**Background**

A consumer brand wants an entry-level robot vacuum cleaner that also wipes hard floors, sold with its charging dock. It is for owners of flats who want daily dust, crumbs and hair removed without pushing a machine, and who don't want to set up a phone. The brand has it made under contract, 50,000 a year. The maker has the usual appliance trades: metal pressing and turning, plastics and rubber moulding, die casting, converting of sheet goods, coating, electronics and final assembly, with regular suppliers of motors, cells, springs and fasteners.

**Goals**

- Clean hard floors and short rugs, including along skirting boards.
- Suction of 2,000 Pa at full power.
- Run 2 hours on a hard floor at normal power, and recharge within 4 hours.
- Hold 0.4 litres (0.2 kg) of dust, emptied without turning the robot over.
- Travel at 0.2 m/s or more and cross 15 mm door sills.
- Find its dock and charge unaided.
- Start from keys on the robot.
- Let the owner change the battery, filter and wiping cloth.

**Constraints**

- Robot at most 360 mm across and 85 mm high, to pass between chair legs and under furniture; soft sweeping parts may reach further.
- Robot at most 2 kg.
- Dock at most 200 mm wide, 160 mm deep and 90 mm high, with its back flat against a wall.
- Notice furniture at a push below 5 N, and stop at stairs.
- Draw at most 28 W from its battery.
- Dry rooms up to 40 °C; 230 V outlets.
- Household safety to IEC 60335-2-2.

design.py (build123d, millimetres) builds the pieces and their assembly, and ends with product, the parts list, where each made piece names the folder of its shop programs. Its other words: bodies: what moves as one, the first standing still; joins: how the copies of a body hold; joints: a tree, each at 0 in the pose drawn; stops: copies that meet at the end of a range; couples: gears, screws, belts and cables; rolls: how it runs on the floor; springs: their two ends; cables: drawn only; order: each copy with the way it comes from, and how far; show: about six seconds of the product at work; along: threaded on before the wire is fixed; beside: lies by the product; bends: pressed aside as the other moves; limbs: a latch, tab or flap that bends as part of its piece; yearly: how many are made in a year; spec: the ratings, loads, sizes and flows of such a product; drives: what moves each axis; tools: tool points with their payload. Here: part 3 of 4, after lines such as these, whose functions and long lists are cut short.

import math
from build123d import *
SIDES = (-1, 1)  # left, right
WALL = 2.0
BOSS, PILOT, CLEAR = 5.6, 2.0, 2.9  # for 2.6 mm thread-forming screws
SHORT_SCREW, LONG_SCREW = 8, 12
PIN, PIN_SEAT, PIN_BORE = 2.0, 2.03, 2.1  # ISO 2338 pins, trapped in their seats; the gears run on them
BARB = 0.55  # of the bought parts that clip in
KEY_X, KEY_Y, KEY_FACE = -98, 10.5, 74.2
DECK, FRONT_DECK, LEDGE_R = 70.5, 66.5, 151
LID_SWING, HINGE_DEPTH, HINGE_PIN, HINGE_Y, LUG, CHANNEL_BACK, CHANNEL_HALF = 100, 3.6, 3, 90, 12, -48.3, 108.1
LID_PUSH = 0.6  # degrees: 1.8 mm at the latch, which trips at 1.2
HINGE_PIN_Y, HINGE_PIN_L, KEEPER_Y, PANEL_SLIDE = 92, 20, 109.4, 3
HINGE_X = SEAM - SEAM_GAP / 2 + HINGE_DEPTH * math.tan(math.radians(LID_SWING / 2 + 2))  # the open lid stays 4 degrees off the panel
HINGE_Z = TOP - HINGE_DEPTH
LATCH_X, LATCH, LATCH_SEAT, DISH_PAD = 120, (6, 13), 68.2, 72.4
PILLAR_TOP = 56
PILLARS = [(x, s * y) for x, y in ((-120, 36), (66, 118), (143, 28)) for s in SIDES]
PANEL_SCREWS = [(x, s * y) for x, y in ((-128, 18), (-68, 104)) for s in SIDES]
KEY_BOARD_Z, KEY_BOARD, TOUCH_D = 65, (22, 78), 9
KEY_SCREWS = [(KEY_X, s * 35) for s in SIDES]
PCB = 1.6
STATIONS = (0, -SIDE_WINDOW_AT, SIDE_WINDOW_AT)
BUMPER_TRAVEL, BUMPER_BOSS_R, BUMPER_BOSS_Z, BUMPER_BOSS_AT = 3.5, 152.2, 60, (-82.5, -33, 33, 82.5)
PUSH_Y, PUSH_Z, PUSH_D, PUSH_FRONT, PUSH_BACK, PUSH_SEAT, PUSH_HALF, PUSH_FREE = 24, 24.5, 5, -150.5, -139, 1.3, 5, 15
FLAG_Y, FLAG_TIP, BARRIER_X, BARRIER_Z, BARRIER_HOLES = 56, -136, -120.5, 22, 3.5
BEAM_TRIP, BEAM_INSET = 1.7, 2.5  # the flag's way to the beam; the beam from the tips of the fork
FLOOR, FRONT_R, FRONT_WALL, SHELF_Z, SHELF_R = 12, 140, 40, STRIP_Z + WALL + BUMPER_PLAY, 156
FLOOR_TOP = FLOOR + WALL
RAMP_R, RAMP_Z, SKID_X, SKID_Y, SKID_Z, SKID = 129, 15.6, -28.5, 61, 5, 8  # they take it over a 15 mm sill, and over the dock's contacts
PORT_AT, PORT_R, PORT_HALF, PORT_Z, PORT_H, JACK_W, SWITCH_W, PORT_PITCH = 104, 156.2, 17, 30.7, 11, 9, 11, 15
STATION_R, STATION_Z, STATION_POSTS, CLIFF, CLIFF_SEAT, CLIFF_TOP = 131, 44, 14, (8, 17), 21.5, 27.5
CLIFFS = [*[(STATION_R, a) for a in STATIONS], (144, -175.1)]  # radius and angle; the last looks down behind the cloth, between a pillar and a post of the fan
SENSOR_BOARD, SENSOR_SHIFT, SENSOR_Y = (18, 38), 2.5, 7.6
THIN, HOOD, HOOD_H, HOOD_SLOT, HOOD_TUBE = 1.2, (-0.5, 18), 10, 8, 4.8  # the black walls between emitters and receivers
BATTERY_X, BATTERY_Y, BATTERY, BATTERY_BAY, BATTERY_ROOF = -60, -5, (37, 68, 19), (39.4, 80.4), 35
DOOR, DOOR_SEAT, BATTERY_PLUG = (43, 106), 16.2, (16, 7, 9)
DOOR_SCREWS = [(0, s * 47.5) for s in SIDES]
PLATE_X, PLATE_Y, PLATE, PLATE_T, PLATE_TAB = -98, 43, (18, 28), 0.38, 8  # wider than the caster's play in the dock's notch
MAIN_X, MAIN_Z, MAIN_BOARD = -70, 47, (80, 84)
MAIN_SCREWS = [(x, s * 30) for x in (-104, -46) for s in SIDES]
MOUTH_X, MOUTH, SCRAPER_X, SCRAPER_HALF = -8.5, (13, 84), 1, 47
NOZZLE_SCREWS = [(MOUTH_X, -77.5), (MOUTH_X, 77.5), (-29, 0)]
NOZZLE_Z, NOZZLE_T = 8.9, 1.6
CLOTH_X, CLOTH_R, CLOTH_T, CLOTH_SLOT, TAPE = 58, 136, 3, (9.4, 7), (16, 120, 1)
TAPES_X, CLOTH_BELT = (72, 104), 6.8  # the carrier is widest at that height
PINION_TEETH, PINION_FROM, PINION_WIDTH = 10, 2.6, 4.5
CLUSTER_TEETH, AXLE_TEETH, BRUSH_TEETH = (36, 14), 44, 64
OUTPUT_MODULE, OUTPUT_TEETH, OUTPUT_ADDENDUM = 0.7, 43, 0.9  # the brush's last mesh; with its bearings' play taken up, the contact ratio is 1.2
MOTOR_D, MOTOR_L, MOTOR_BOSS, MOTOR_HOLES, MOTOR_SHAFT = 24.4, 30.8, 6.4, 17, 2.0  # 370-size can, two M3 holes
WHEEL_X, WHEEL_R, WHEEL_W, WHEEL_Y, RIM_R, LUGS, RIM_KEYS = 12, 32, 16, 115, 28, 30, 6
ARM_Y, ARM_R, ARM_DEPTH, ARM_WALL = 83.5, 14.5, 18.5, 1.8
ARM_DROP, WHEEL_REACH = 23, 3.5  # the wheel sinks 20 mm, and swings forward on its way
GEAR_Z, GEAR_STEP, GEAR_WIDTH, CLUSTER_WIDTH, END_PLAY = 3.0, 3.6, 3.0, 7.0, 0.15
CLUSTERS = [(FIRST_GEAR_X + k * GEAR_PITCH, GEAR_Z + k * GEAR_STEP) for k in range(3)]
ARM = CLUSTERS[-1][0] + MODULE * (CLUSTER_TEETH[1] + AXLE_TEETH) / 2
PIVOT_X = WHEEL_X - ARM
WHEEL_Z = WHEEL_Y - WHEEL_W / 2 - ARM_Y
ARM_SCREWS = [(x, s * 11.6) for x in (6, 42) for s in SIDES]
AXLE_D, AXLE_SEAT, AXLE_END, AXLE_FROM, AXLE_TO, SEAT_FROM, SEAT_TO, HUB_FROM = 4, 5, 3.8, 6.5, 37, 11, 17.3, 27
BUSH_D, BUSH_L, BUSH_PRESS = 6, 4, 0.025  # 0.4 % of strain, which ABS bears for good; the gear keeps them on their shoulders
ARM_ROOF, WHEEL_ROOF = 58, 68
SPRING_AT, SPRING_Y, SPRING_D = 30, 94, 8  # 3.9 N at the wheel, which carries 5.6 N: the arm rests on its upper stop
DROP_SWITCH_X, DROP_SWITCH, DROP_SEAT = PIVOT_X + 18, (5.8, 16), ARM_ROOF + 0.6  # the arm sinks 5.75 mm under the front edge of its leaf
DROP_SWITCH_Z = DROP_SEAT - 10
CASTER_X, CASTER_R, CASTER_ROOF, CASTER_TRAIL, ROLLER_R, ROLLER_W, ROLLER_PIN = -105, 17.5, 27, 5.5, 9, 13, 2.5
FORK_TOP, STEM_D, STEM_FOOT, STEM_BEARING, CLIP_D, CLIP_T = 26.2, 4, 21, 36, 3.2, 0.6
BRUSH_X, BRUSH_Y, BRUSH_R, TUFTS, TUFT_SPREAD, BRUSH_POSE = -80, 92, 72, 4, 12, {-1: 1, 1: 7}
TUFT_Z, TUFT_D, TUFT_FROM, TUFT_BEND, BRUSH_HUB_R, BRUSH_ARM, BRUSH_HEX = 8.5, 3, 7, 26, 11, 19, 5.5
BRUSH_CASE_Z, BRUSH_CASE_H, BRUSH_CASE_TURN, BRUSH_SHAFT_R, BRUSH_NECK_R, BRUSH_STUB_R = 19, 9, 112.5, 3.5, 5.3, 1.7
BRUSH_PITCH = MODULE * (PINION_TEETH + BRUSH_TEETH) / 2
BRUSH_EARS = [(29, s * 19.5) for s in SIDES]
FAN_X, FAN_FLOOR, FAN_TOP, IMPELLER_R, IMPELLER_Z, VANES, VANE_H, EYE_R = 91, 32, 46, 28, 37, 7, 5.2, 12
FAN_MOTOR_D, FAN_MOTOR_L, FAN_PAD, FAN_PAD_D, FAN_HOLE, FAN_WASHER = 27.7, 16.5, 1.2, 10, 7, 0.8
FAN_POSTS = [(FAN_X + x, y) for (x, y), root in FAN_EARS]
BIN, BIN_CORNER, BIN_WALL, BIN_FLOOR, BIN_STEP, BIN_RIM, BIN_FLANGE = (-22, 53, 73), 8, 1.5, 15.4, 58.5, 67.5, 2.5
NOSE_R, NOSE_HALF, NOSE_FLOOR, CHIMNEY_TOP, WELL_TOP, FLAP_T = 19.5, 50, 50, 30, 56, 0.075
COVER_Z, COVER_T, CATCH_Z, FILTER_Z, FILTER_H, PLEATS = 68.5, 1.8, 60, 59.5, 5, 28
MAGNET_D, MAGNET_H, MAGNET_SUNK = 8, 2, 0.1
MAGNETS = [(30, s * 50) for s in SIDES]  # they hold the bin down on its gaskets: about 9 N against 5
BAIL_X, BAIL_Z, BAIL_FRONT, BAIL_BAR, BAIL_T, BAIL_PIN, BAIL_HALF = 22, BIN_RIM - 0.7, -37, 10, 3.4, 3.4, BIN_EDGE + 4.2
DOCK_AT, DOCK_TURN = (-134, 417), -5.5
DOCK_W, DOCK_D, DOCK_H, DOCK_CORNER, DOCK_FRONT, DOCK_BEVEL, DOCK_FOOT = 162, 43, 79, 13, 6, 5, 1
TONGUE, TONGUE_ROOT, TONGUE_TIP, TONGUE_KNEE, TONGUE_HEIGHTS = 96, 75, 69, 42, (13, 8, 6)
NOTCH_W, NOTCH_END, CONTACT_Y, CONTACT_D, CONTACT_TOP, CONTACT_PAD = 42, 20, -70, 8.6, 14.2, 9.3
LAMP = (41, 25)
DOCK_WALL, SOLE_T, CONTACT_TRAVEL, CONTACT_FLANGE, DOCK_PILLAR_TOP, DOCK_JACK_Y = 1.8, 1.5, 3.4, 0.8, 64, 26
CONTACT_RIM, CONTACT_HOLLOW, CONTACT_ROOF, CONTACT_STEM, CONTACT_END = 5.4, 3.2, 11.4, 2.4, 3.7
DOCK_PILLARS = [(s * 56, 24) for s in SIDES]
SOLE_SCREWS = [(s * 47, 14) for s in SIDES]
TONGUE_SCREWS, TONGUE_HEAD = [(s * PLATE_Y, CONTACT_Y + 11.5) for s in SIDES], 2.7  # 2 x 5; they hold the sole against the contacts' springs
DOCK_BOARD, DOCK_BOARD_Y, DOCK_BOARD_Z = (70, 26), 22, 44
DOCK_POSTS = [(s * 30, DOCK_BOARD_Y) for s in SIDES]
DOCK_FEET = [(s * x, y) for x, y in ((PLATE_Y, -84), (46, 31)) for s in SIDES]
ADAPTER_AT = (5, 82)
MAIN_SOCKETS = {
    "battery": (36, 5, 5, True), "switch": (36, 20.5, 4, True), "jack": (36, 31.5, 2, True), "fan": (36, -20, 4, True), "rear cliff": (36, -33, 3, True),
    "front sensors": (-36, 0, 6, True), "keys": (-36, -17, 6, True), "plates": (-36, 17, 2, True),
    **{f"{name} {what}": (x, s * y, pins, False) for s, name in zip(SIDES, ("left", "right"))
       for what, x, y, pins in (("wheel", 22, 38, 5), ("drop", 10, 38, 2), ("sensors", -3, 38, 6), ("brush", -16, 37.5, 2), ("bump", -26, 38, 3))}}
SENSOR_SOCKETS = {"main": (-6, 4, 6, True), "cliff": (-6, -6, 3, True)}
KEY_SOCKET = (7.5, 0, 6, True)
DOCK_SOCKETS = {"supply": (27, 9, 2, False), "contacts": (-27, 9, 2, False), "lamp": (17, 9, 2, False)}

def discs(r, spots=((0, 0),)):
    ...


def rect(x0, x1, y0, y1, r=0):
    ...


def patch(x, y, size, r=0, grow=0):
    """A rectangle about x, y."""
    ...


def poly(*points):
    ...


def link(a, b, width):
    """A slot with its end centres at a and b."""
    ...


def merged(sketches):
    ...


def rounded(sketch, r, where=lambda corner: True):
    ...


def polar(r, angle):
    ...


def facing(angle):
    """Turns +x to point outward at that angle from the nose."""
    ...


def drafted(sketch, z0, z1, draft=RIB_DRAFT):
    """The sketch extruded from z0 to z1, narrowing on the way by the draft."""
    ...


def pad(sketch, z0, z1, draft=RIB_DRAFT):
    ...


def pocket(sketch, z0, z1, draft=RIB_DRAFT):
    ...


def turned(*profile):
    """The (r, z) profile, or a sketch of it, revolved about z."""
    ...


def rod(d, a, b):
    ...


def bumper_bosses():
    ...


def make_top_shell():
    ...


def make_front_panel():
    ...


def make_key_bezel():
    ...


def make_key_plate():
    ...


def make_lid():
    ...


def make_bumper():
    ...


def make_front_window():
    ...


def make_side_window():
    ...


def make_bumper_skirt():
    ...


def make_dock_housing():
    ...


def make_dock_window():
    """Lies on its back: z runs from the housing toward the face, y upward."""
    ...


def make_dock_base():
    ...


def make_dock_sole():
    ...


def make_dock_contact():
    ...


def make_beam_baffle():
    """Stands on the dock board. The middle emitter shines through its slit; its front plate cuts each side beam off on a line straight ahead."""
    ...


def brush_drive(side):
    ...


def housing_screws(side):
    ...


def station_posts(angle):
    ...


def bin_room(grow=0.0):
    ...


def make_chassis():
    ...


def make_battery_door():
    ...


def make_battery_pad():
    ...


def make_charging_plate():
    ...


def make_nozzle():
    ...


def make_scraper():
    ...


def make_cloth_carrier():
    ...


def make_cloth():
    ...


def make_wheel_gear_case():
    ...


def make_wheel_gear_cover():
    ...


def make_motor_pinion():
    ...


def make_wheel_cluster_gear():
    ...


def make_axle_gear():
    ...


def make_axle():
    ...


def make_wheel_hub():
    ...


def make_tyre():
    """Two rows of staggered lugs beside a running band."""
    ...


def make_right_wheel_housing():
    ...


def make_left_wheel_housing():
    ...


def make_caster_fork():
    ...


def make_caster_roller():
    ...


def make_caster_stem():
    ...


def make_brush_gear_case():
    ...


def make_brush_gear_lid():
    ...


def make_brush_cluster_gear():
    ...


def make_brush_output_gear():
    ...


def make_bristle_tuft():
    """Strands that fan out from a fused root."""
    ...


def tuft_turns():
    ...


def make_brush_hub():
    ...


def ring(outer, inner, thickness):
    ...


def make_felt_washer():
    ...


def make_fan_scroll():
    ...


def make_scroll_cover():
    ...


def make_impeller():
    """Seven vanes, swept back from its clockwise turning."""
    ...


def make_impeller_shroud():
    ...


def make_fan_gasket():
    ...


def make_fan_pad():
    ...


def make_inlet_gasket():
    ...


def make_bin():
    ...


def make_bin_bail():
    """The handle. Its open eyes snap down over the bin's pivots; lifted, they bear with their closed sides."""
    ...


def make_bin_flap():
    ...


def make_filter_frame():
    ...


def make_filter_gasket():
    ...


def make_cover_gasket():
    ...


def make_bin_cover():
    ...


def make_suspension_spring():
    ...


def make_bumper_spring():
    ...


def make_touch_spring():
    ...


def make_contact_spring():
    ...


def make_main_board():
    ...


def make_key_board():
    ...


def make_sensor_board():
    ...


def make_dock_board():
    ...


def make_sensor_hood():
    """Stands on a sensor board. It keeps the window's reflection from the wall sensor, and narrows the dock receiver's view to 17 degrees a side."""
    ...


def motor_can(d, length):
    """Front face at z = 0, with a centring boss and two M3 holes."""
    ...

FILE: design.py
def motor_rotor(d, length, shaft, tail=0.0):
    with BuildPart() as rotor:
        pad(discs(MOTOR_SHAFT / 2), shaft, -length - tail, 0)
        pad(discs(d / 2 - 3.8), -4.6, 2.6 - length, 0)
        if tail:
            pad(discs(6), -length - tail, 2 - length - tail, 0)  # the encoder's magnet disc
    return rotor.part


def make_wheel_motor():
    with BuildPart() as motor:
        add(motor_can(MOTOR_D, MOTOR_L))
        pad(discs(MOTOR_D / 2 - 0.6) - discs(2), -MOTOR_L, -MOTOR_L - 1.2, 0)  # encoder board
        pad(rect(-10.2, -7, -5, 5) + rect(7, 9.5, -2, 2), -MOTOR_L - 1.2, -MOTOR_L - 4.4, 0)  # its socket and Hall sensor
    return motor.part


def make_brush_motor():
    with BuildPart() as motor:
        add(motor_can(MOTOR_D, MOTOR_L))
        pad(merged([patch(s * 9, 0, (0.5, 2)) for s in SIDES]), -MOTOR_L, -MOTOR_L - 1.5, 0)  # solder tags
    return motor.part


def make_battery():
    with BuildPart() as pack:
        extrude(Plane.XZ * link((-(BATTERY[0] - BATTERY[2]) / 2, BATTERY[2] / 2), ((BATTERY[0] - BATTERY[2]) / 2, BATTERY[2] / 2), BATTERY[2]), BATTERY[1] / 2, both=True)
    return pack.part


def make_filter_paper():
    pitch, high, thick = 2 * (BIN[2] - 1.6) / PLEATS, FILTER_H - 1.4, 0.6
    ridge = [(k * pitch / 2 - BIN[2] + 1.6, 1.2 + (k % 2) * (high - thick)) for k in range(2 * PLEATS + 1)]
    with BuildPart() as paper:
        extrude(Plane.YZ * poly(*ridge, *[(y, z + thick) for y, z in ridge[::-1]]), BIN[1], both=True)
        add(drafted(bin_room(-1.6), 0, FILTER_H, 0), mode=Mode.INTERSECT)
    return paper.part


def clip_in(size, bottom, under, seat, top):
    """A holder whose flanges lie on a plate at seat, while the barbs of two arms catch under it."""
    half = size[1] / 2
    with BuildPart() as holder:
        pad(patch(0, 0, size), bottom, top, 0)
        pad(patch(0, 0, (size[0] + 2, size[1] - 5)), seat, seat + 1, 0)
        for s in SIDES:
            extrude(Plane.YZ * poly((s * half, under - 0.05), (s * (half + BARB), under - 0.05), (s * half, under - 1.8)), size[0] / 2, both=True)
            pocket(patch(0, s * (half - 1.15), (size[0] + 1, 0.7)), bottom, top - 1, 0)
    return holder.part


def make_cliff_sensor():
    face = RAMP_Z - 1.1
    with BuildPart() as sensor:
        add(clip_in(CLIFF, face, CLIFF_SEAT - WALL, CLIFF_SEAT, CLIFF_TOP))
        pocket(discs(2.6, [(0, s * 3.6) for s in SIDES]), face, face + 3, 12)
    return sensor.part

def make_lid_latch():
    with BuildPart() as latch:
        add(clip_in(LATCH, LATCH_SEAT - 14, LATCH_SEAT - WALL, LATCH_SEAT, LATCH_SEAT + 1))
        pocket(patch(0, 0, (3.6, 5)), LATCH_SEAT + 1, LATCH_SEAT - 8.5, 0)
    return latch.part


def make_lid_striker():
    with BuildPart() as striker:
        pad(patch(0, 0, (6, 8), 1), DISH_PAD, DISH_PAD - 0.7, 0)
        pad(patch(0, 0, (2.6, 2.4)), DISH_PAD - 0.7, LATCH_SEAT - 3.5, 0)
        pad(patch(0, 0, (2.6, 4)), LATCH_SEAT - 3.5, LATCH_SEAT - 6, 15)
    return striker.part


def make_battery_plug():
    with BuildPart() as plug:
        pad(patch(0, 0, BATTERY_PLUG, 0.5), 0, BATTERY_PLUG[2], 0)
    return plug.part


def make_light_barrier():
    reach = FLAG_TIP + BEAM_TRIP - BEAM_INSET - BARRIER_X
    with BuildPart() as barrier:
        pad(rect(reach + 6, 3, -6.5, 6.5) - discs(CLEAR / 2, [(0, BARRIER_HOLES)]) - discs(1.08, [(0, -BARRIER_HOLES)]), 0, PCB, 0)
        pad(rect(reach, reach + 9, -6, 6) - rect(reach, reach + 6, -2.5, 2.5), 0, 6, 0)
    return barrier.part


def make_drop_switch():
    with BuildPart() as switch:
        add(clip_in(DROP_SWITCH, DROP_SWITCH_Z, DROP_SEAT - 2 * WALL, DROP_SEAT, DROP_SEAT + 2.5))
        pad(merged([patch(0, y, (1, 0.5)) for y in (-4, 4)]), DROP_SEAT + 2.5, DROP_SEAT + 4, 0)
        add(make_drop_lever(), mode=Mode.SUBTRACT)  # the slot that holds the leaf's root
    return switch.part


def make_drop_lever():
    """The switch's leaf. It follows the arm down by 4.9 mm, which is 17 mm at the wheel, before the switch opens; a 15 mm sill takes 11 to 16."""
    root, tip = DROP_SWITCH_Z, WHEEL_R + ARM_R - 0.6
    with BuildPart() as lever:
        extrude(Plane.YZ * poly((-5.8, root + 6), (-5.5, root + 6), (-5.5, root), (8, tip + 0.3), (8, tip), (-5.8, root - 0.3)), 1.5, both=True)
    return lever.part


def port_body(width):
    """Drops into a notch in a 2.2 mm wall whose inside is at x = 0."""
    with BuildPart() as body:
        pad(rect(-1, 3, -width / 2, width / 2) + rect(-11, -0.1, -width / 2 - 1, width / 2 + 1) + rect(2.3, 3.1, -width / 2 - 1, width / 2 + 1), 0, PORT_H, 0)
    return body.part


def make_charging_socket():
    with BuildPart() as socket:
        add(port_body(JACK_W))
        add(rod(5.5, (4, 0, PORT_H / 2), (-7, 0, PORT_H / 2)), mode=Mode.SUBTRACT)  # for a 5.5 x 2.1 barrel plug
        add(rod(2, (1.5, 0, PORT_H / 2), (-7, 0, PORT_H / 2)))
    return socket.part


def make_power_switch():
    with BuildPart() as switch:
        add(port_body(SWITCH_W))
        pad(rect(3, 4.6, 0, 3.5), 3.5, 7.5, 0)
    return switch.part


def make_adapter_plug():
    """An angled 5.5 x 2.1 barrel plug, as it sits in the socket."""
    z = PORT_H / 2
    with BuildPart() as plug:
        add([rod(5.5, (-6, 0, z), (4, 0, z)), rod(9, (3.2, 0, z), (14, 0, z)), rod(7, (9.5, 0, z), (9.5, 0, z + 18))])
        add(rod(2.1, (-6, 0, z), (2, 0, z)), mode=Mode.SUBTRACT)
    return plug.part


def make_adapter():
    """Lies on its side; its pins are those of a Europlug, CEE 7/16."""
    with BuildPart() as adapter:
        pad(rect(-28, 28, -16, 16, 6), 0, 24, 0)
        fillet(adapter.edges().filter_by(Plane.XY), 2.5)
        extrude(Plane.XZ.offset(-15) * link((-16.8, 12), (4.8, 12), 13.7), -18)
        add([rod(4, (x, 32, 12), (x, 52, 12)) for x in (-15.5, 3.5)])
        add(rod(7, (27, 0, 12), (40, 0, 12)))
    return adapter.part


def make_hook_tape():
    with BuildPart() as tape:
        pad(patch(0, 0, TAPE), 0, TAPE[2], 0)
    return tape.part


def screw(d, length, head, high, point):
    """Pan head with a cross recess."""
    with BuildPart() as part:
        add(turned((0, -length), (d / 2 - point * 0.48, -length), (d / 2, point - length), (d / 2, 0), (head / 2, 0), (head / 2, high * 0.55), (head / 3, high), (0, high)))
        pocket(patch(0, 0, (d, 0.6)) + patch(0, 0, (0.6, d)), high, high * 0.45, 0)
    return part.part


def dowel(d, length):
    return turned((0, 0), (d / 2 - 0.2, 0), (d / 2, 0.2), (d / 2, length - 0.2), (d / 2 - 0.2, length), (0, length))


def make_stem_clip():
    with BuildPart() as clip:
        pad(discs(3.6) - discs(CLIP_D / 2) - rect(0, 5, -1.35, 1.35), 0, CLIP_T, 0)
    return clip.part


def make_dock_lamp():
    with BuildPart() as lamp:
        add(turned(rounded(poly((0, 0), (2.9, 0), (2.9, 1), (2.5, 1), (2.5, 8.6), (0, 8.6)), 2.4, lambda v: v.X > 2 and v.Y > 8)))
        pad(patch(0, 0, (3, 0.5)), 0, -4, 0)
    return lamp.part


# ---------------------------------------------------------------- where things stand

DOCK = Location((*DOCK_AT, 0), (0, 0, DOCK_TURN))
DOCK_JACK = DOCK * Pos(DOCK_W / 2 - WALL - 0.4, DOCK_JACK_Y, TONGUE_HEIGHTS[0])
ADAPTER = DOCK * Pos(*ADAPTER_AT, 0)
PACK_PLUG = (BATTERY_X - 2, BATTERY_BAY[1] / 2 - 5.2)  # it lies beside the pack, so that the pack is changed through its door
UP = Rot(180, 0, 0)  # a screw that is driven from below
NAMES = {-1: "left", 1: "right"}


def arm(side):
    return Location((PIVOT_X, side * ARM_Y, WHEEL_R), (-side * 90, 0, 0))


def brush(side):
    return brush_drive(side) * Location((0, 0, -BRUSH_CASE_Z), (0, 0, BRUSH_POSE[side] * 360 / OUTPUT_TEETH))


def brush_motor(side):
    return brush_drive(side) * Pos(2 * BRUSH_PITCH, 0, BRUSH_CASE_H + WALL) * Rot(0, 180, 0)


def station(angle):
    return facing(angle) * Pos(STATION_R + SENSOR_SHIFT, 0, STATION_Z)


def port(side):
    return facing(PORT_AT) * Pos(PORT_R, side * PORT_PITCH / 2, PORT_Z)


def point(place, x=0, y=0, z=0):
    return [round(v, 3) for v in (place * Pos(x, y, z)).position]


if __name__ == "__main__":
    here = Location()
    fan, caster = Pos(FAN_X, 0, 0), Pos(CASTER_X, 0, 0)
    motor_holes = [Pos(0, s * MOTOR_HOLES / 2, WALL) for s in SIDES]
    short, long, m3 = screw(2.6, SHORT_SCREW, 4.9, 2.15, 2), screw(2.6, LONG_SCREW, 4.9, 2.15, 2), screw(3, 5, 5.6, 2.4, 0.5)
    side_window, sensor_board, sensor_hood, cliff_sensor, barrier = make_side_window(), make_sensor_board(), make_sensor_hood(), make_cliff_sensor(), make_light_barrier()
    case, cover, cluster, axle_gear, axle = make_wheel_gear_case(), make_wheel_gear_cover(), make_wheel_cluster_gear(), make_axle_gear(), make_axle()
    hub, tyre, pinion, wheel_motor, drop_switch = make_wheel_hub(), make_tyre(), make_motor_pinion(), make_wheel_motor(), make_drop_switch()
    wheel_rotor, brush_rotor = motor_rotor(MOTOR_D, MOTOR_L, 8, 4.2), motor_rotor(MOTOR_D, MOTOR_L, 8)
    brush_case, brush_lid, brush_cluster, brush_gear = make_brush_gear_case(), make_brush_gear_lid(), make_brush_cluster_gear(), make_brush_output_gear()
    brush_can, brush_hub, tuft, felt = make_brush_motor(), make_brush_hub(), make_bristle_tuft(), make_felt_washer()
    gear_pin, brush_pin, lid_pin = dowel(PIN, 18), dowel(PIN, 12), dowel(HINGE_PIN, HINGE_PIN_L)
    inner_bush, outer_bush, magnet = ring(BUSH_D, AXLE_D + 0.05, BUSH_L), ring(BUSH_D, AXLE_D + 0.05, 2 * BUSH_L), drafted(discs(MAGNET_D / 2), 0, MAGNET_H, 0)[0]
    arm_spring, push_spring, touch_spring, contact_spring = make_suspension_spring(), make_bumper_spring(), make_touch_spring(), make_contact_spring()
    plate, fan_pad, tape, socket, contact = make_charging_plate(), make_fan_pad(), make_hook_tape(), make_charging_socket(), make_dock_contact()
    foot = turned((0, 0), (5, 0), (4.2, -DOCK_FOOT), (0, -DOCK_FOOT))
    assembly = Compound(children=[
        here * make_chassis(),  # Chassis-1
        here * make_top_shell(),  # Top shell-1
        here * make_front_panel(),  # Front panel-1
        here * make_lid(),  # Lid-1
        *[Pos(HINGE_X, s * HINGE_PIN_Y, HINGE_Z) * Rot(-s * 90, 0, 0) * lid_pin for s in SIDES],  # Lid pin
        Pos(LATCH_X, 0, 0) * make_lid_latch(),  # Lid latch-1
        Pos(LATCH_X, 0, 0) * make_lid_striker(),  # Lid striker-1
        *[Pos(*spot, PILLAR_TOP - WALL) * UP * short for spot in PILLARS],  # Shell screw
        *[Pos(*spot, FRONT_DECK - WALL) * UP * short for spot in PANEL_SCREWS],  # Panel screw
        here * make_key_bezel(),  # Key bezel-1
        here * make_key_plate(),  # Key plate-1
        Pos(KEY_X, 0, KEY_BOARD_Z) * make_key_board(),  # Key board-1
        *[Pos(KEY_X, s * KEY_Y, KEY_BOARD_Z + PCB) * touch_spring for s in SIDES],  # Touch spring
        *[Pos(*spot, KEY_BOARD_Z) * UP * short for spot in KEY_SCREWS],  # Key board screw
        here * make_bumper(),  # Bumper-1
        here * make_bumper_skirt(),  # Bumper skirt-1
        facing(0) * make_front_window(),  # Front window-1
        *[facing(a) * side_window for a in STATIONS[1:]],  # Side window
        *[Pos(*spot, BUMPER_BOSS_Z - WALL) * UP * short for spot in bumper_bosses()],  # Bumper screw
        *[Pos(PUSH_FRONT, s * PUSH_Y, PUSH_Z) * Rot(0, 90, 0) * push_spring for s in SIDES],  # Bumper spring
        *[Pos(BARRIER_X, s * FLAG_Y, BARRIER_Z) * barrier for s in SIDES],  # Bumper sensor
        *[Pos(BARRIER_X, s * FLAG_Y + BARRIER_HOLES, BARRIER_Z + PCB) * short for s in SIDES],  # Bumper sensor screw
        *[arm(s) * case for s in SIDES],  # Wheel gear case
        *[arm(s) * cover for s in SIDES],  # Wheel gear cover
        *[arm(s) * Pos(*spot, ARM_DEPTH + WALL) * short for s in SIDES for spot in ARM_SCREWS],  # Gear case screw
        *[arm(s) * wheel_motor for s in SIDES],  # Wheel motor
        *[arm(s) * wheel_rotor for s in SIDES],  # Wheel motor rotor
        *[arm(s) * hole * m3 for s in SIDES for hole in motor_holes],  # Wheel motor screw, nylon patch
        *[arm(s) * Pos(0, 0, PINION_FROM) * pinion for s in SIDES],  # Wheel pinion
        *[arm(s) * Pos(x, 0, z) * cluster for s in SIDES for x, z in CLUSTERS],  # Wheel cluster gear
        *[arm(s) * Pos(x, 0, 1) * gear_pin for s in SIDES for x, z in CLUSTERS],  # Wheel gear pin
        *[arm(s) * Pos(ARM, 0, SEAT_FROM) * axle_gear for s in SIDES],  # Axle gear
        *[arm(s) * Pos(ARM, 0, 0) * axle for s in SIDES],  # Axle
        *[arm(s) * Pos(ARM, 0, SEAT_FROM - END_PLAY - BUSH_L) * inner_bush for s in SIDES],  # Inner axle bush
        *[arm(s) * Pos(ARM, 0, SEAT_TO + END_PLAY) * outer_bush for s in SIDES],  # Outer axle bush
        *[arm(s) * Pos(ARM, 0, WHEEL_Z) * hub for s in SIDES],  # Wheel hub
        *[arm(s) * Pos(ARM, 0, WHEEL_Z) * tyre for s in SIDES],  # Tyre
        *[Pos(PIVOT_X + SPRING_AT, s * SPRING_Y, WHEEL_R + ARM_R) * arm_spring for s in SIDES],  # Suspension spring
        here * make_left_wheel_housing(),  # Left wheel housing-1
        here * make_right_wheel_housing(),  # Right wheel housing-1
        *[Pos(*spot, WHEEL_R + 2.8) * short for s in SIDES for spot in housing_screws(s)],  # Wheel housing screw
        *[Pos(DROP_SWITCH_X, s * SPRING_Y, 0) * drop_switch for s in SIDES],  # Wheel drop switch
        *[Pos(DROP_SWITCH_X, s * SPRING_Y, 0) * make_drop_lever() for s in SIDES],  # Drop switch lever
        caster * make_caster_fork(),  # Caster fork-1
        caster * make_caster_stem(),  # Caster stem-1
        caster * Pos(0, 0, STEM_BEARING + 0.17) * make_stem_clip(),  # Caster clip-1
        caster * Pos(CASTER_TRAIL, 0, ROLLER_R) * Rot(90, 0, 0) * make_caster_roller(),  # Caster roller-1
        caster * Pos(CASTER_TRAIL, 9, ROLLER_R) * Rot(90, 0, 0) * dowel(ROLLER_PIN, 18),  # Caster pin-1
        *[brush_drive(s) * brush_case for s in SIDES],  # Brush gear case
        *[brush_drive(s) * brush_lid for s in SIDES],  # Brush gear lid
        *[brush_drive(s) * Pos(*spot, BRUSH_CASE_H + WALL) * long for s in SIDES for spot in BRUSH_EARS],  # Brush drive screw
        *[brush_motor(s) * brush_can for s in SIDES],  # Brush motor
        *[brush_motor(s) * brush_rotor for s in SIDES],  # Brush motor rotor
        *[brush_motor(s) * hole * m3 for s in SIDES for hole in motor_holes],  # Brush motor screw, nylon patch
        *[brush_motor(s) * Pos(0, 0, PINION_FROM) * pinion for s in SIDES],  # Brush pinion
        *[brush_drive(s) * Pos(BRUSH_PITCH, 0, 0) * brush_cluster for s in SIDES],  # Brush cluster gear
        *[brush_drive(s) * Pos(BRUSH_PITCH, 0, -1.4) * brush_pin for s in SIDES],  # Brush gear pin
        *[brush(s) * Pos(0, 0, BRUSH_CASE_Z) * brush_gear for s in SIDES],  # Brush output gear
        *[brush(s) * Pos(0, 0, BRUSH_CASE_Z - 4) * felt for s in SIDES],  # Felt washer
        *[brush(s) * brush_hub for s in SIDES],  # Brush hub
        *[brush(s) * turn * tuft for s in SIDES for turn in tuft_turns()],  # Bristle tuft
        *[brush(s) * Pos(0, 0, TUFT_Z - 0.5) * UP * short for s in SIDES],  # Brush screw
        fan * make_fan_scroll(),  # Fan scroll-1
        fan * make_scroll_cover(),  # Scroll cover-1
        fan * Pos(0, 0, FAN_FLOOR) * motor_can(FAN_MOTOR_D, FAN_MOTOR_L),  # Fan motor-1
        fan * Pos(0, 0, FAN_FLOOR) * motor_rotor(FAN_MOTOR_D, FAN_MOTOR_L, 9),  # Fan motor rotor-1
        *[fan * Pos(0, 0, FAN_FLOOR) * hole * m3 for hole in motor_holes],  # Fan motor screw, nylon patch
        fan * Pos(0, 0, IMPELLER_Z) * make_impeller(),  # Impeller-1
        fan * Pos(0, 0, IMPELLER_Z + 1.3 + VANE_H) * make_impeller_shroud(),  # Impeller shroud-1
        *[Pos(*spot, z) * fan_pad for z in (FAN_TOP - WALL - FAN_PAD, FAN_TOP + WALL) for spot in FAN_POSTS],  # Fan pad
        *[Pos(*spot, FAN_TOP + WALL + FAN_PAD) * ring(9, 3.2, FAN_WASHER) for spot in FAN_POSTS],  # Fan washer
        *[Pos(*spot, FAN_TOP + WALL + FAN_PAD + FAN_WASHER) * short for spot in FAN_POSTS],  # Fan screw
        fan * Pos(0, 0, FAN_TOP + WALL) * make_fan_gasket(),  # Fan gasket-1
        here * make_nozzle(),  # Nozzle-1
        Pos(SCRAPER_X + 1, 0, 0) * make_scraper(),  # Scraper-1
        *[Pos(*spot, NOZZLE_Z + NOZZLE_T) * UP * short for spot in NOZZLE_SCREWS],  # Nozzle screw
        Pos(MOUTH_X, 0, FLOOR_TOP) * make_inlet_gasket(),  # Inlet gasket-1
        here * make_bin(),  # Bin-1
        Pos(MOUTH_X, 0, CHIMNEY_TOP) * make_bin_flap(),  # Bin flap-1
        *[Pos(*spot, BIN_FLOOR + MAGNET_SUNK) * magnet for spot in MAGNETS],  # Bin magnet
        *[Pos(*spot, BIN_FLOOR - MAGNET_SUNK - MAGNET_H) * magnet for spot in MAGNETS],  # Well magnet
        Pos(0, 0, FILTER_Z - 1.5) * make_filter_gasket(),  # Filter gasket-1
        Pos(0, 0, FILTER_Z) * make_filter_frame(),  # Filter frame-1
        Pos(0, 0, FILTER_Z) * make_filter_paper(),  # Filter paper-1
        Pos(0, 0, BIN_RIM) * make_cover_gasket(),  # Cover gasket-1
        here * make_bin_cover(),  # Bin cover-1
        here * make_bin_bail(),  # Bin bail-1
        Pos(BATTERY_X, BATTERY_Y, FLOOR_TOP + 0.5) * make_battery(),  # Battery-1
        Pos(*PACK_PLUG, FLOOR_TOP) * make_battery_plug(),  # Battery plug-1
        Pos(BATTERY_X, BATTERY_Y, BATTERY_ROOF - 2) * make_battery_pad(),  # Battery pad-1
        Pos(BATTERY_X, 0, FLOOR) * make_battery_door(),  # Battery door-1
        *[Pos(BATTERY_X, y, DOOR_SEAT - 1.8) * UP * short for x, y in DOOR_SCREWS],  # Door screw
        Pos(MAIN_X, 0, MAIN_Z) * make_main_board(),  # Main board-1
        *[Pos(*spot, MAIN_Z + PCB) * short for spot in MAIN_SCREWS],  # Main board screw
        *[station(a) * sensor_board for a in STATIONS],  # Sensor board
        *[station(a) * Pos(0, 0, PCB) * sensor_hood for a in STATIONS],  # Sensor hood
        *[Pos(*spot, STATION_Z + PCB + THIN) * short for a in STATIONS for spot in station_posts(a)],  # Sensor board screw
        *[facing(a) * Pos(r, 0, 0) * cliff_sensor for r, a in CLIFFS],  # Cliff sensor
        *[Pos(PLATE_X, s * PLATE_Y, FLOOR) * plate for s in SIDES],  # Charging plate
        port(-1) * socket,  # Charging socket-1
        port(1) * make_power_switch(),  # Power switch-1
        here * make_cloth_carrier(),  # Cloth carrier-1
        *[Pos(x, 0, CLOTH_T) * tape for x in TAPES_X],  # Hook tape
        here * make_cloth(),  # Wiping cloth-1
        DOCK * make_dock_base(),  # Dock base-1
        DOCK * make_dock_housing(),  # Dock housing-1
        DOCK * Rot(90, 0, 0) * make_dock_window(),  # Dock window-1
        DOCK * make_dock_sole(),  # Dock sole-1
        *[DOCK * Pos(*spot, DOCK_PILLAR_TOP - WALL) * UP * short for spot in DOCK_PILLARS],  # Dock housing screw
        *[DOCK * Pos(*spot, DOCK_FOOT + 3) * UP * short for spot in SOLE_SCREWS],  # Dock sole screw
        *[DOCK * Pos(*spot, TONGUE_HEAD) * UP * screw(2, 5, 3.8, 1.65, 1.6) for spot in TONGUE_SCREWS],  # Dock tongue screw
        *[DOCK * Pos(s * PLATE_Y, CONTACT_Y, 0) * contact for s in SIDES],  # Dock contact
        *[DOCK * Pos(s * PLATE_Y, CONTACT_Y, DOCK_FOOT + SOLE_T) * contact_spring for s in SIDES],  # Contact spring
        DOCK * Pos(0, DOCK_BOARD_Y, DOCK_BOARD_Z) * make_dock_board(),  # Dock board-1
        DOCK * Pos(0, DOCK_BOARD_Y, DOCK_BOARD_Z + PCB) * make_beam_baffle(),  # Beam baffle-1
        *[DOCK * Pos(*spot, DOCK_BOARD_Z + PCB + THIN) * short for spot in DOCK_POSTS],  # Dock board screw
        DOCK * Pos(*LAMP, DOCK_H - 7.5) * make_dock_lamp(),  # Dock lamp-1
        *[DOCK * Pos(*spot, DOCK_FOOT) * foot for spot in DOCK_FEET],  # Dock foot
        DOCK_JACK * socket,  # Dock socket-1
        DOCK_JACK * make_adapter_plug(),  # Adapter plug-1
        ADAPTER * make_adapter(),  # Adapter-1
    ])


# ---------------------------------------------------------------- the product

BLUE, BLACK, WHITE, SMOKE = "#6f96b8 paint", "black plastic", "white plastic", "#10171a plastic"
X, Y, Z, DOWN = [1, 0, 0], [0, 1, 0], [0, 0, 1], [0, 0, -1]
WHEEL_MOTOR = "brushed DC motor 370, 7.4 V 5500 rpm, 1.2 mNm, knurled shaft, with suppressor and Hall encoder"
BRUSH_MOTOR = "brushed DC motor 370, 7.4 V 5500 rpm, 1.2 mNm, knurled shaft, with suppressor"
DROP_SWITCH_NAME = "clip-in lever detector switch, 5.5 mm overtravel, 30 V 0.1 A"
LATCH_NAME = "clip-in push-push latch with striker, 1.2 mm push and 1 mm overtravel, holds 15 N"
FAN_MOTOR = "brushless fan motor 28 x 16, 7.4 V 12 W 18000 rpm, ball bearings, knurled shaft, with driver, PWM speed input and tacho output"
ADAPTER_NAME = "wall adapter 230 V to 12 V 0.6 A, short-circuit proof, with plug 5.5 x 2.1"


def made(name, material, finish, folder=None, **more):
    return {name: {"folder": folder or name.lower().replace(" ", "_"), "material": material, "finish": finish, **more}}


def bought(name, what, finish=None, **more):
    return {name: {"bought": what, **({"finish": finish} if finish else {}), **more}}


def motor(name, what, grams):
    holes = [{"male": False, "d": 3, "pitch": 0.5, "from": [0, s * MOTOR_HOLES / 2, 0], "to": [0, s * MOTOR_HOLES / 2, -3.5]} for s in SIDES]
    return bought(name, what, "zinc steel", material="steel", grams=round(grams * 0.65), threads=holes) | bought(f"{name} rotor", what, "steel", material="steel", grams=round(grams * 0.35))


def copies(name, count, side=None):
    """The names of a piece's copies; with a side, that side's share of them."""
    first = count if side == 1 else 0
    return [f"{name}-{first + k + 1}" for k in range(count)]


def one(name, side):
    return copies(name, 1, side)[0]


def put(what, way=None, travel=80, **more):
    return {"put": [what] if isinstance(what, str) else what, **({"from": way, "travel": travel} if way else {}), **more}


def hinge(name, on, at, axis, **more):
    return {"name": name, "type": "hinge", "on": on, "moves": name, "at": at, "axis": axis, **more}


def mesh(follows, drive, ratio, follower, driver):
    return {"follows": follows, "drive": drive, "ratio": -ratio, "between": [follower, driver]}


def lead(d, finish, *points, bodies=("frame", "frame")):
    """A cable through the points; each is passed in the direction from the one before to the one after."""
    ways = [(Vector(*points[min(k + 1, len(points) - 1)]) - Vector(*points[max(k - 1, 0)])).normalized() for k in range(len(points))]
    on = [bodies[0] if k < 2 else bodies[1] for k in range(len(points))]
    return {"d": d, "finish": finish, "through": [[body, list(at), [round(v, 3) for v in way]] for body, at, way in zip(on, points, ways)]}


def pair(d, finish, *points, bodies=("frame", "frame"), poles=(1.3, 1.3, 0)):
    """A core and its black return, side by side. poles: from the first point to the core's terminal."""
    shifts = [Vector(poles), *[Vector(0.5, 0.5, 0.25) * d] * (len(points) - 2), Vector(1.3, 1.3, 0)]
    beside = lambda s: [[round(v, 3) for v in Vector(*at) + shift * s] for at, shift in zip(points, shifts)]
    return [lead(d, finish, *beside(1), bodies=bodies), lead(d, DARK, *beside(-1), bodies=bodies)]


def plug(name, rise=5):
    """The last two points of a lead that ends in a socket of the main board."""
    x, y = MAIN_X + MAIN_SOCKETS[name][0], MAIN_SOCKETS[name][1]
    return (x, y, MAIN_Z + PCB + rise), (x, y, MAIN_Z + PCB)


def mirrored(side, *points):
    return [(x, side * y, z) for x, y, z in points]


def in_dock(*points):
    return [point(DOCK, *p) for p in points]


def dock_plug(name):
    x, y = DOCK_SOCKETS[name][0], DOCK_BOARD_Y + DOCK_SOCKETS[name][1]
    return (x, y, DOCK_BOARD_Z + PCB + 7), (x, y, DOCK_BOARD_Z + PCB)


pieces = {
    **made("Chassis", "ABS", BLACK), **made("Top shell", "ABS", BLUE), **made("Front panel", "ABS", BLUE), **made("Lid", "ABS", BLUE),
    **made("Key bezel", "ABS", "chrome"), **made("Key plate", "PC", "#e4dcdc plastic"), **made("Bumper", "ABS", BLUE), **made("Bumper skirt", "ABS", BLACK),
    **made("Front window", "PC", SMOKE), **made("Side window", "PC", SMOKE),
    **made("Wheel gear case", "ABS", BLACK), **made("Wheel gear cover", "ABS", BLACK), **made("Wheel cluster gear", "acetal (POM)", WHITE),
    **made("Axle gear", "acetal (POM)", WHITE), **made("Axle", "cold-heading steel C10C", "nickel"), **made("Wheel hub", "acetal (POM)", BLACK), **made("Tyre", "TPE", "dark grey rubber"),
    **made("Wheel pinion", "acetal (POM)", WHITE, "motor_pinion"), **made("Brush pinion", "acetal (POM)", WHITE, "motor_pinion"),
    **made("Left wheel housing", "ABS", BLACK), **made("Right wheel housing", "ABS", BLACK),
    **made("Caster fork", "acetal (POM)", BLACK), **made("Caster roller", "PA6", WHITE), **made("Caster stem", "cold-heading steel C10C", "nickel"),
    **made("Brush gear case", "ABS", BLACK), **made("Brush gear lid", "ABS", BLACK), **made("Brush cluster gear", "PA6", WHITE),
    **made("Brush output gear", "acetal (POM)", WHITE), **made("Brush hub", "PP", BLACK), **made("Felt washer", "felt", "grey felt"),
    **made("Fan scroll", "PC-ABS", BLACK), **made("Scroll cover", "ABS", BLACK), **made("Impeller", "PC-ABS", WHITE), **made("Impeller shroud", "PC-ABS", WHITE),
    **made("Fan pad", "rubber NR", "black rubber"),
    **made("Fan gasket", "foam", "dark grey foam"), **made("Inlet gasket", "foam", "dark grey foam"), **made("Cover gasket", "foam", "dark grey foam"), **made("Filter gasket", "foam", "dark grey foam"),
    **made("Nozzle", "ABS", "dark grey plastic"), **made("Scraper", "TPE", "grey rubber"),
    **made("Bin", "ABS", "clear"), **made("Bin cover", "ABS", "clear"), **made("Bin bail", "ABS", "grey plastic"), **made("Bin flap", "PET", "clear", flexible=True),
    **made("Filter frame", "ABS", "grey plastic"), **made("Battery door", "ABS", BLACK), **made("Battery pad", "foam", "dark grey foam"), **made("Charging plate", "brass C260", "nickel", set=True),
    **made("Cloth carrier", "ABS", BLACK), **made("Wiping cloth", "fabric", "grey fabric"),
    **made("Suspension spring", "spring steel", "steel"), **made("Bumper spring", "stainless steel 304", "steel"),
    **made("Touch spring", "spring steel", "tin"), **made("Contact spring", "stainless steel 304", "steel"),
    **made("Main board", "FR4", "green"), **made("Key board", "FR4", "green"), **made("Sensor board", "FR4", "green"), **made("Dock board", "FR4", "green"),
    **made("Dock base", "ABS", "#2b2b2b plastic"), **made("Dock housing", "ABS", "#2b2b2b plastic"), **made("Dock window", "PC", "#0c0c0c plastic"),
    **made("Sensor hood", "ABS", BLACK), **made("Beam baffle", "ABS", BLACK), **made("Dock sole", "ABS", BLACK), **made("Dock contact", "brass C260", "nickel"),
    **motor("Wheel motor", WHEEL_MOTOR, 52), **motor("Brush motor", BRUSH_MOTOR, 46), **motor("Fan motor", FAN_MOTOR, 40),
    **bought("Battery", "Li-ion pack 2 x 18650, 7.4 V 1.5 Ah, with protection and thermistor", "blue plastic", grams=88),
    **bought("Bumper sensor", "slotted light barrier module 3.3 V, 5 mm gap", BLACK, grams=1),
    **bought("Cliff sensor", "reflective infrared cliff sensor 3.3 V in black clip-in holder", BLACK, material="PA6", grams=2),
    **bought("Wheel drop switch", DROP_SWITCH_NAME, BLACK, material="PA6", grams=1),
    **bought("Lid latch", LATCH_NAME, BLACK, material="PA6", grams=1), **bought("Lid striker", LATCH_NAME, BLACK, material="ABS", grams=0.1),
    **bought("Battery plug", "keyed wire-to-wire plug and socket, 3 poles, 30 V 6 A", WHITE, grams=1),
    **bought("Drop switch lever", DROP_SWITCH_NAME, "steel", material="stainless spring steel 301", flexible=True),
    **bought("Power switch", "slide switch 30 V 5 A", BLACK, grams=3),
    **bought("Charging socket", "DC socket 5.5 x 2.1, 30 V 2 A", BLACK, grams=2), **bought("Dock socket", "DC socket 5.5 x 2.1, 30 V 2 A", BLACK, grams=2),
    **bought("Adapter", ADAPTER_NAME, BLACK, grams=55), **bought("Adapter plug", "angled barrel plug 5.5 x 2.1 of the adapter's cord", BLACK, grams=4),
    **bought("Dock lamp", "LED 5", "red plastic"), **bought("Dock foot", "FOOT 10x1", "black rubber"),
    **bought("Filter paper", "pleated nonwoven filter paper", "white felt", material="felt", grams=4),
    **bought("Bristle tuft", "nylon bristle tuft, heat set to droop 11.5 mm", BLACK, material="PA6", grams=0.6, flexible=True),
    **bought("Hook tape", "self-adhesive hook-and-loop tape 16 mm", "black fabric", material="fabric", grams=1),
    **bought("Inner axle bush", "sintered bronze bush 4 x 6 x 4, with plastic-safe PAO oil", "bronze", material="sintered bronze"),
    **bought("Outer axle bush", "sintered bronze bush 4 x 6 x 8, with plastic-safe PAO oil", "bronze", material="sintered bronze"),
    **bought("Lid pin", "knurled hinge pin 3 x 20", "steel", material="steel"), **bought("Caster pin", "knurled pin 2.5 x 18", "steel", material="steel"),
    **bought("Fan washer", "washer DIN 9021, 3.2 x 9 x 0.8", "zinc steel", material="steel"),
    **bought("Wheel gear pin", "ISO2338 2x18"), **bought("Brush gear pin", "ISO2338 2x12"),
    **bought("Caster clip", "DIN6799 3.2"), **bought("Bin magnet", f"MAGNET {MAGNET_D}x{MAGNET_H}"), **bought("Well magnet", f"MAGNET {MAGNET_D}x{MAGNET_H}"),
    **{f"{where} screw": {"bought": f"TAPPING 2.6x{SHORT_SCREW}"} for where in (
        "Shell", "Panel", "Key board", "Bumper", "Bumper sensor", "Gear case", "Wheel housing", "Brush", "Nozzle", "Door", "Main board", "Sensor board",
        "Fan", "Dock housing", "Dock sole", "Dock board")},

    **bought("Brush drive screw", f"TAPPING 2.6x{LONG_SCREW}"), **bought("Dock tongue screw", "TAPPING 2x5"),
    **{f"{where} motor screw, nylon patch": {"bought": "ISO7045 M3x5"} for where in ("Wheel", "Brush", "Fan")},
}

bodies = {
    "frame": ["Chassis-1"],
    "bumper": ["Bumper-1", "Bumper skirt-1", "Front window-1", *copies("Side window", 2), *copies("Bumper screw", 4)],
    "lid": ["Lid-1", *copies("Lid pin", 2), "Lid striker-1"],
    "bin": ["Bin-1", "Bin flap-1", "Filter frame-1", "Filter paper-1", "Filter gasket-1", "Cover gasket-1", "Bin cover-1", *copies("Bin magnet", 2)],
    "bail": ["Bin bail-1"],
    "caster": ["Caster fork-1", "Caster stem-1", "Caster clip-1", "Caster pin-1"],
    "caster roller": ["Caster roller-1"],
    "fan": ["Fan motor rotor-1", "Impeller-1", "Impeller shroud-1"],
}
joins = [
    ["Key bezel-1", "Front panel-1", "glue"], ["Key plate-1", "Key bezel-1", "glue"], ["Front window-1", "Bumper-1", "glue"],
    ["Caster stem-1", "Caster fork-1", "press"], ["Caster pin-1", "Caster fork-1", "press"],
    ["Impeller-1", "Fan motor rotor-1", "press"],
    ["Impeller shroud-1", "Impeller-1", "weld"],
    ["Fan gasket-1", "Scroll cover-1", "glue"], ["Inlet gasket-1", "Chassis-1", "glue"], ["Battery pad-1", "Chassis-1", "glue"],
    ["Bin flap-1", "Bin-1", "glue"],  # along its front edge only
    ["Filter paper-1", "Filter frame-1", "glue"], ["Filter gasket-1", "Filter frame-1", "glue"], ["Cover gasket-1", "Bin-1", "glue"], ["Bin cover-1", "Bin-1", "snap"], ["Bin bail-1", "Bin-1", "snap"],
    ["Cloth carrier-1", "Chassis-1", "snap"], *[[c, "Chassis-1", "snap"] for c in copies("Cliff sensor", 4)],
    ["Lid latch-1", "Top shell-1", "snap"], ["Lid striker-1", "Lid-1", "glue"], ["Dock window-1", "Dock housing-1", "glue"], ["Dock lamp-1", "Dock housing-1", "glue"],
    ["Adapter plug-1", "Dock socket-1", "press"],  # the socket's spring contact holds it, and a hand pulls it out
    *[[c, "Dock sole-1", "glue"] for c in copies("Dock foot", 4)],
]
joints = [
    # The bumper also swings by 0.7 degrees about either rear pillar, so that one flag cuts its beam alone
    {"name": "bumper", "type": "slide", "on": "frame", "moves": "bumper", "at": [-BUMPER_BOSS_R, 0, SHELF_Z + 1], "axis": X, "range": [0, BUMPER_TRAVEL]},
    hinge("lid", "frame", [HINGE_X, 0, HINGE_Z], [0, -1, 0], range=[-LID_PUSH, LID_SWING], holds_by=["Lid latch-1", "Lid striker-1"]),
    {"name": "bin", "type": "slide", "on": "frame", "moves": "bin", "at": [(BIN[0] + BIN[1]) / 2, 0, (BIN_FLOOR + WELL_TOP) / 2], "axis": Z, "range": [0, 65],
     "after": {"lid": LID_SWING}, "comes_out": True, "holds_by": "hand"},  # a hand lifts it out by its bail; two pairs of magnets hold it down
    hinge("bail", "bin", [BAIL_X, 0, BAIL_Z], Y, slack=True, after={"lid": LID_SWING}),
    hinge("caster", "frame", [CASTER_X, 0, CASTER_ROOF + WALL], Z),
    hinge("caster roller", "caster", [CASTER_X + CASTER_TRAIL, 0, ROLLER_R], Y),
    hinge("fan", "frame", [FAN_X, 0, FAN_FLOOR], DOWN),
]
stops = [
    {"joint": "bumper", "at": 0, "between": ["Bumper skirt-1", "Chassis-1"]}, {"joint": "bumper", "at": BUMPER_TRAVEL, "between": ["Bumper skirt-1", "Chassis-1"]},
    {"joint": "lid", "at": -LID_PUSH, "between": ["Lid-1", "Top shell-1"]}, {"joint": "lid", "at": LID_SWING, "between": ["Lid-1", "Top shell-1"]},
    {"joint": "bin", "at": 0, "between": ["Bin-1", "Chassis-1"]},
]
drives = [{"joint": "fan", "by": ["Fan motor-1", "Fan motor rotor-1"], "rated": 0.004, "peak": 0.008, "speed": 18000 * 6}]
couples, springs, wheel_steps, brush_steps = [], [], [], []

for s, side in NAMES.items():
    its = lambda name: one(name, s)
    out, inward = [0, s, 0], [0, -s, 0]
    gears, pins, housing = copies("Wheel cluster gear", 3, s), copies("Wheel gear pin", 3, s), f"{side.capitalize()} wheel housing-1"
    arm_body, wheel, rotor, stages = f"{side} arm", f"{side} wheel", f"{side} wheel rotor", [f"{side} wheel gear {k + 1}" for k in range(3)]
    sweep, sweep_gear, sweep_rotor, pin = f"{side} brush", f"{side} brush gear", f"{side} brush rotor", f"{side} dock contact"
    tufts, contact_at = copies("Bristle tuft", TUFTS, s), lambda z: point(DOCK, s * PLATE_Y, CONTACT_Y, z)
    bodies |= {
        arm_body: [its("Wheel gear case"), its("Wheel gear cover"), its("Wheel motor"), its("Inner axle bush"), its("Outer axle bush"), *pins,
                   *copies("Gear case screw", 4, s), *copies("Wheel motor screw, nylon patch", 2, s)],
        wheel: [its("Axle"), its("Axle gear"), its("Wheel hub"), its("Tyre")],
        rotor: [its("Wheel motor rotor"), its("Wheel pinion")],
        **{stage: [gear] for stage, gear in zip(stages, gears)},
        sweep: [its("Brush output gear"), its("Brush hub"), its("Brush screw"), its("Felt washer"), *tufts],
        sweep_gear: [its("Brush cluster gear")],
        sweep_rotor: [its("Brush motor rotor"), its("Brush pinion")],
        pin: [its("Dock contact")],
    }
    joins += [
        [its("Lid pin"), "Lid-1", "press"], [its("Bin magnet"), "Bin-1", "glue"], [its("Well magnet"), "Chassis-1", "glue"],
        [its("Side window"), "Bumper-1", "glue"], [its("Touch spring"), "Key board-1", "solder"],
        [its("Charging plate"), "Chassis-1", "stake"],  # its two tabs are folded over the floor
        [its("Wheel pinion"), its("Wheel motor rotor"), "press"],
        [its("Inner axle bush"), its("Wheel gear case"), "press"], [its("Outer axle bush"), its("Wheel gear cover"), "press"],
        [its("Axle gear"), its("Axle"), "press"], [its("Wheel hub"), its("Axle"), "press"],
        [its("Tyre"), its("Wheel hub"), "press"],  # stretched over the keyed rim
        [its("Wheel drop switch"), housing, "snap"], [its("Brush pinion"), its("Brush motor rotor"), "press"],
        *[[its("Brush hub"), t, "overmould"] for t in tufts],
        [its("Hook tape"), "Cloth carrier-1", "glue"],
        [its("Hook tape"), "Wiping cloth-1", "sew"],  # its hooks grip the cloth, which is peeled off for washing
    ]
    joints += [
        hinge(arm_body, "frame", point(arm(s), z=ARM_DEPTH / 2), Y, range=[0, ARM_DROP], lifted=True),
        hinge(wheel, arm_body, point(arm(s), ARM, z=SEAT_TO), Y),
        *[hinge(stage, arm_body, point(arm(s), x, z=z + GEAR_WIDTH), Y) for stage, (x, z) in zip(stages, CLUSTERS)],
        hinge(rotor, arm_body, point(arm(s)), Y),
        hinge(sweep, "frame", point(brush_drive(s)), [0, 0, s]),
        hinge(sweep_gear, "frame", point(brush_drive(s), BRUSH_PITCH, z=5), [0, 0, s]),
        hinge(sweep_rotor, "frame", point(brush_motor(s)), [0, 0, s]),
        {"name": pin, "type": "slide", "on": "frame", "moves": pin, "at": contact_at(CONTACT_END + 2), "axis": DOWN, "range": [0, CONTACT_TRAVEL]},
    ]
    stops += [
        {"joint": arm_body, "at": 0, "between": [its("Wheel gear case"), housing]}, {"joint": arm_body, "at": ARM_DROP, "between": [its("Wheel gear case"), "Chassis-1"]},
        {"joint": pin, "at": 0, "between": [its("Dock contact"), "Dock base-1"]}, {"joint": pin, "at": CONTACT_TRAVEL, "between": [its("Dock contact"), "Dock sole-1"]},
    ]
    couples += [
        mesh(stages[2], wheel, AXLE_TEETH / CLUSTER_TEETH[1], gears[2], its("Axle gear")),
        *[mesh(stages[k], stages[k + 1], CLUSTER_TEETH[0] / CLUSTER_TEETH[1], gears[k], gears[k + 1]) for k in (1, 0)],
        mesh(rotor, stages[0], CLUSTER_TEETH[0] / PINION_TEETH, its("Wheel pinion"), gears[0]),
        mesh(sweep_gear, sweep, OUTPUT_TEETH / PINION_TEETH, its("Brush cluster gear"), its("Brush output gear")),
        mesh(sweep_rotor, sweep_gear, BRUSH_TEETH / PINION_TEETH, its("Brush pinion"), its("Brush cluster gear")),
    ]
    drives += [
        {"joint": wheel, "by": [its("Wheel motor"), its("Wheel motor rotor")], "rated": 0.06, "peak": 0.2, "speed": 440},  # 75 to 1; the peak is the driver's limit, 0.35 A
        {"joint": sweep, "by": [its("Brush motor"), its("Brush motor rotor")], "rated": 0.02, "peak": 0.08, "speed": 800},  # 27.5 to 1; the peak is the driver's limit, 0.32 A
    ]
    springs += [
        {"copy": its("Suspension spring"), "from": ["frame", [PIVOT_X + SPRING_AT, s * SPRING_Y, WHEEL_ROOF - WALL]], "to": [arm_body, [PIVOT_X + SPRING_AT, s * SPRING_Y, WHEEL_R + ARM_R]]},
        {"copy": its("Bumper spring"), "from": ["frame", [PUSH_BACK, s * PUSH_Y, PUSH_Z]], "to": ["bumper", [PUSH_FRONT, s * PUSH_Y, PUSH_Z]]},
        {"copy": its("Contact spring"), "from": ["frame", contact_at(DOCK_FOOT + SOLE_T)], "to": [pin, contact_at(CONTACT_ROOF)]},
    ]
    wheel_steps += [
        {"group": f"{side} axle", "steps": [put(its("Axle")), put(its("Axle gear"), inward, 20)]},
        {"group": f"{side} gear cover", "steps": [put(its("Wheel gear cover")), put(its("Outer axle bush"), inward, 20)]},
        {"group": f"{side} road wheel", "steps": [put(its("Wheel hub")), put(its("Tyre"), out, 30)]},
        {"group": f"{side} wheel module", "steps": [
            put(its("Wheel gear case")), put([*pins, its("Inner axle bush")], out, 30), put([its("Wheel motor"), its("Wheel motor rotor")], inward, 30),
            put([*copies("Wheel motor screw, nylon patch", 2, s), its("Wheel pinion")], out, 30), *[put(gear, out, 30) for gear in gears],
            put(f"@{side} axle", out, 30), put(f"@{side} gear cover", out, 40), put(copies("Gear case screw", 4, s), out, 30), put(f"@{side} road wheel", out, 30)]},
        put(f"@{side} wheel module", Z), put(its("Suspension spring"), Z), put(housing, Z), put(copies("Wheel housing screw", 3, s), Z),
        put([its("Wheel drop switch"), its("Drop switch lever")], Z),
    ]
    brush_steps += [
        {"group": f"{side} brush lid", "steps": [put(its("Brush gear lid")), put([its("Brush motor"), its("Brush motor rotor")], Z, 30),
                                                 put([*copies("Brush motor screw, nylon patch", 2, s), its("Brush pinion")], DOWN, 20)]},
        {"group": f"{side} brush drive", "steps": [put(its("Brush gear case")), put([its("Brush gear pin"), its("Brush output gear")], Z, 30),
                                                   put(its("Brush cluster gear"), Z, 20), put(f"@{side} brush lid", Z, 20)]},
        put(f"@{side} brush drive", Z), put(copies("Brush drive screw", 2, s), Z),
        {"group": f"{side} side brush", "steps": [put(tufts), put(its("Brush hub"), Z, 20)]},
    ]

DOCK_FACING, DOCK_SIDE = point(Rot(0, 0, DOCK_TURN), y=-1), point(Rot(0, 0, DOCK_TURN), x=1)
order = [
    put("Chassis-1"), put(copies("Charging plate", 2), DOWN, 20), put([*copies("Cliff sensor", 4), "Inlet gasket-1", *copies("Well magnet", 2)], Z),
    {"group": "caster", "steps": [put("Caster fork-1"), put("Caster stem-1", DOWN, 40), put("Caster roller-1", DOWN, 30), put("Caster pin-1", Y, 30)]},
    put("@caster", DOWN, 40), put("Caster clip-1", path=[[-8, 0, 0], [0, 0, 50]]),
    {"group": "nozzle", "steps": [put("Nozzle-1"), put("Scraper-1", Z, 20)]}, put("@nozzle", DOWN, 20), put(copies("Nozzle screw", 3), DOWN, 20),
    *wheel_steps, *brush_steps,
    {"group": "impeller", "steps": [put("Impeller-1"), put("Impeller shroud-1", Z, 20)]},
    {"group": "fan", "steps": [put("Fan scroll-1"), put(["Fan motor-1", "Fan motor rotor-1"], DOWN, 30), put(copies("Fan motor screw, nylon patch", 2), Z, 30),
                               put("@impeller", Z, 30), put("Scroll cover-1", Z, 20), put("Fan gasket-1", Z, 20)]},
    put(copies("Fan pad", 3), Z), put("@fan", Z), put(copies("Fan pad", 6)[3:], Z), put(copies("Fan washer", 3), Z), put(copies("Fan screw", 3), Z),
    put([*copies("Bumper sensor", 2), *copies("Sensor board", 3), "Main board-1", "Charging socket-1", "Power switch-1"], Z), put(copies("Sensor hood", 3), Z),
    put([*copies("Bumper sensor screw", 2), *copies("Sensor board screw", 6), *copies("Main board screw", 4)], Z),
    {"group": "filter", "steps": [put("Filter frame-1"), put("Filter paper-1", Z, 20), put("Filter gasket-1", DOWN, 20)]},
    {"group": "bin", "steps": [put("Bin-1"), put(copies("Bin magnet", 2), DOWN, 20), put(["Bin flap-1", "Cover gasket-1"], Z, 60), put("Bin bail-1", Z, 20),
                               put("@filter", Z, 20), put("Bin cover-1", Z, 20)]},
    {"group": "key board", "steps": [put("Key board-1"), put(copies("Touch spring", 2), Z, 20)]},
    {"group": "panel", "steps": [put("Front panel-1"), put("Key bezel-1", DOWN, 20), put("Key plate-1", Z, 20), put("@key board", DOWN, 20), put(copies("Key board screw", 2), DOWN, 20)]},
    {"group": "lid", "steps": [put("Lid-1"), *[put(one("Lid pin", s), [0, s, 0], 30) for s in SIDES]]},
    {"group": "top", "steps": [put("Top shell-1"), put(["Lid latch-1", "Lid striker-1"], Z, 30),
                               put("@lid", turn={"at": [HINGE_X, 0, HINGE_Z], "axis": [0, -1, 0], "angle": 90}, path=[[-6, 0, 0], [0, 0, 30]]),
                               put("@panel", path=[[-PANEL_SLIDE, 0, 0], [0, 0, 20]]), put(copies("Panel screw", 4), DOWN, 60)]},
    put("@top", Z), put(copies("Shell screw", 6), DOWN), put(copies("Bumper spring", 2), [-1, 0, 0], 30),
    put("@bin", Z, 65, aside={copy: [0, 0, 80] for copy in bodies["lid"]}),  # the lid is held open
    {"group": "bumper", "steps": [put("Bumper-1"), *[put(pane, [*polar(1, -a), 0], 40) for pane, a in zip(["Front window-1", *copies("Side window", 2)], STATIONS)]]},
    put("@bumper", Z), put("Bumper skirt-1", DOWN), put(copies("Bumper screw", 4), DOWN),
    put("Battery pad-1", DOWN, 40), put(["Battery-1", "Battery plug-1"], DOWN, 40), put("Battery door-1", DOWN, 20), put(copies("Door screw", 2), DOWN, 20),
    put(copies("Felt washer", 2), DOWN, 20), put(["@left side brush", "@right side brush"], DOWN, 20), put(copies("Brush screw", 2), DOWN, 30),
    {"group": "cloth", "steps": [put("Cloth carrier-1"), put(copies("Hook tape", 2), DOWN, 10), put("Wiping cloth-1", DOWN, 10)]}, put("@cloth", DOWN, 20),
    {"group": "dock hood", "steps": [put("Dock housing-1"), put("Dock lamp-1", DOWN), put("Dock window-1", DOCK_FACING, 20)]},
    {"group": "dock", "steps": [
        put("Dock base-1"), put(["Dock board-1", "Dock socket-1"], Z), put("Beam baffle-1", Z), put(copies("Dock board screw", 2), Z), put("@dock hood", Z, 90),
        put([*copies("Dock housing screw", 2), *copies("Dock contact", 2)], DOWN), put(copies("Contact spring", 2), DOWN, 20), put("Dock sole-1", DOWN, 20),
        put([*copies("Dock sole screw", 2), *copies("Dock tongue screw", 2), *copies("Dock foot", 4)], DOWN, 20), put("Adapter plug-1", DOCK_SIDE, 20)]},
    put("@dock", Z), put("Adapter-1", Z),
]

# Rails and leads:
#   12 V 0.6 A   adapter > dock socket > dock board (lamp, beams, fuse, a switch that closes only for the robot) > contacts > charging plates,
#                or the side socket; then fuse > charger chip, which alone holds 0.51 A and 8.4 V, with the power switch on or off
#   7.4 V 5 A    pack > plug > fuse > power switch > main board: "battery" and "switch" leads, on doubled pins; all drives at their limits take 3.1 A
#   3.3 V 0.15 A step-down converter on the main board, for controller, encoders, keys and sensors
#   wheel and brush motors: a DRV8847 a side, whose shunts hold the wheel to 0.35 A and the brush to 0.32 A, at starting too; "wheel" and "brush" leads.
#                The controller sees a stalled wheel by its Hall encoder, on the "wheel" lead, and a caught brush by its shunt
#   fan, 1.6 A at most: a steady supply, a speed line and a tacho line in the "fan" lead
#   drop switches, bumper light barriers, sensor boards (with the front cliff sensors), rear cliff sensor and key board: inputs of the controller, a lead each
#   on a key press, or a drop switch open for 1.5 s, the controller puts the bridges to sleep and stops the fan; the power switch cuts all drives
# From the pack, on a hard floor: fan at its normal 10000 rpm 0.28 A, wheels 2 x 0.09, brushes 2 x 0.08, logic 0.05; in all 0.67 A, or 2 h with a tenth left.
# At full suction it takes 2 A, and runs 40 minutes
RED, DARK, RIBBON = "red rubber", "black rubber", "grey rubber"
sensor_plug = lambda a, rise: point(station(a), *SENSOR_SOCKETS["main"][:2], PCB + rise)
pack_plug = lambda end: PACK_PLUG[0] + end * BATTERY_PLUG[0] / 2
key_x = KEY_X + KEY_SOCKET[0]
cables = [
    *pair(1.3, RED, (BATTERY_X, BATTERY_Y + BATTERY[1] / 2, 28), (-63, 33.5, 29.5), (-71, 35.5, 29), (-76.5, 35.5, 24), (-74.5, 35, 19), (pack_plug(-1), PACK_PLUG[1], 18.5), poles=(0, 0, 2)),
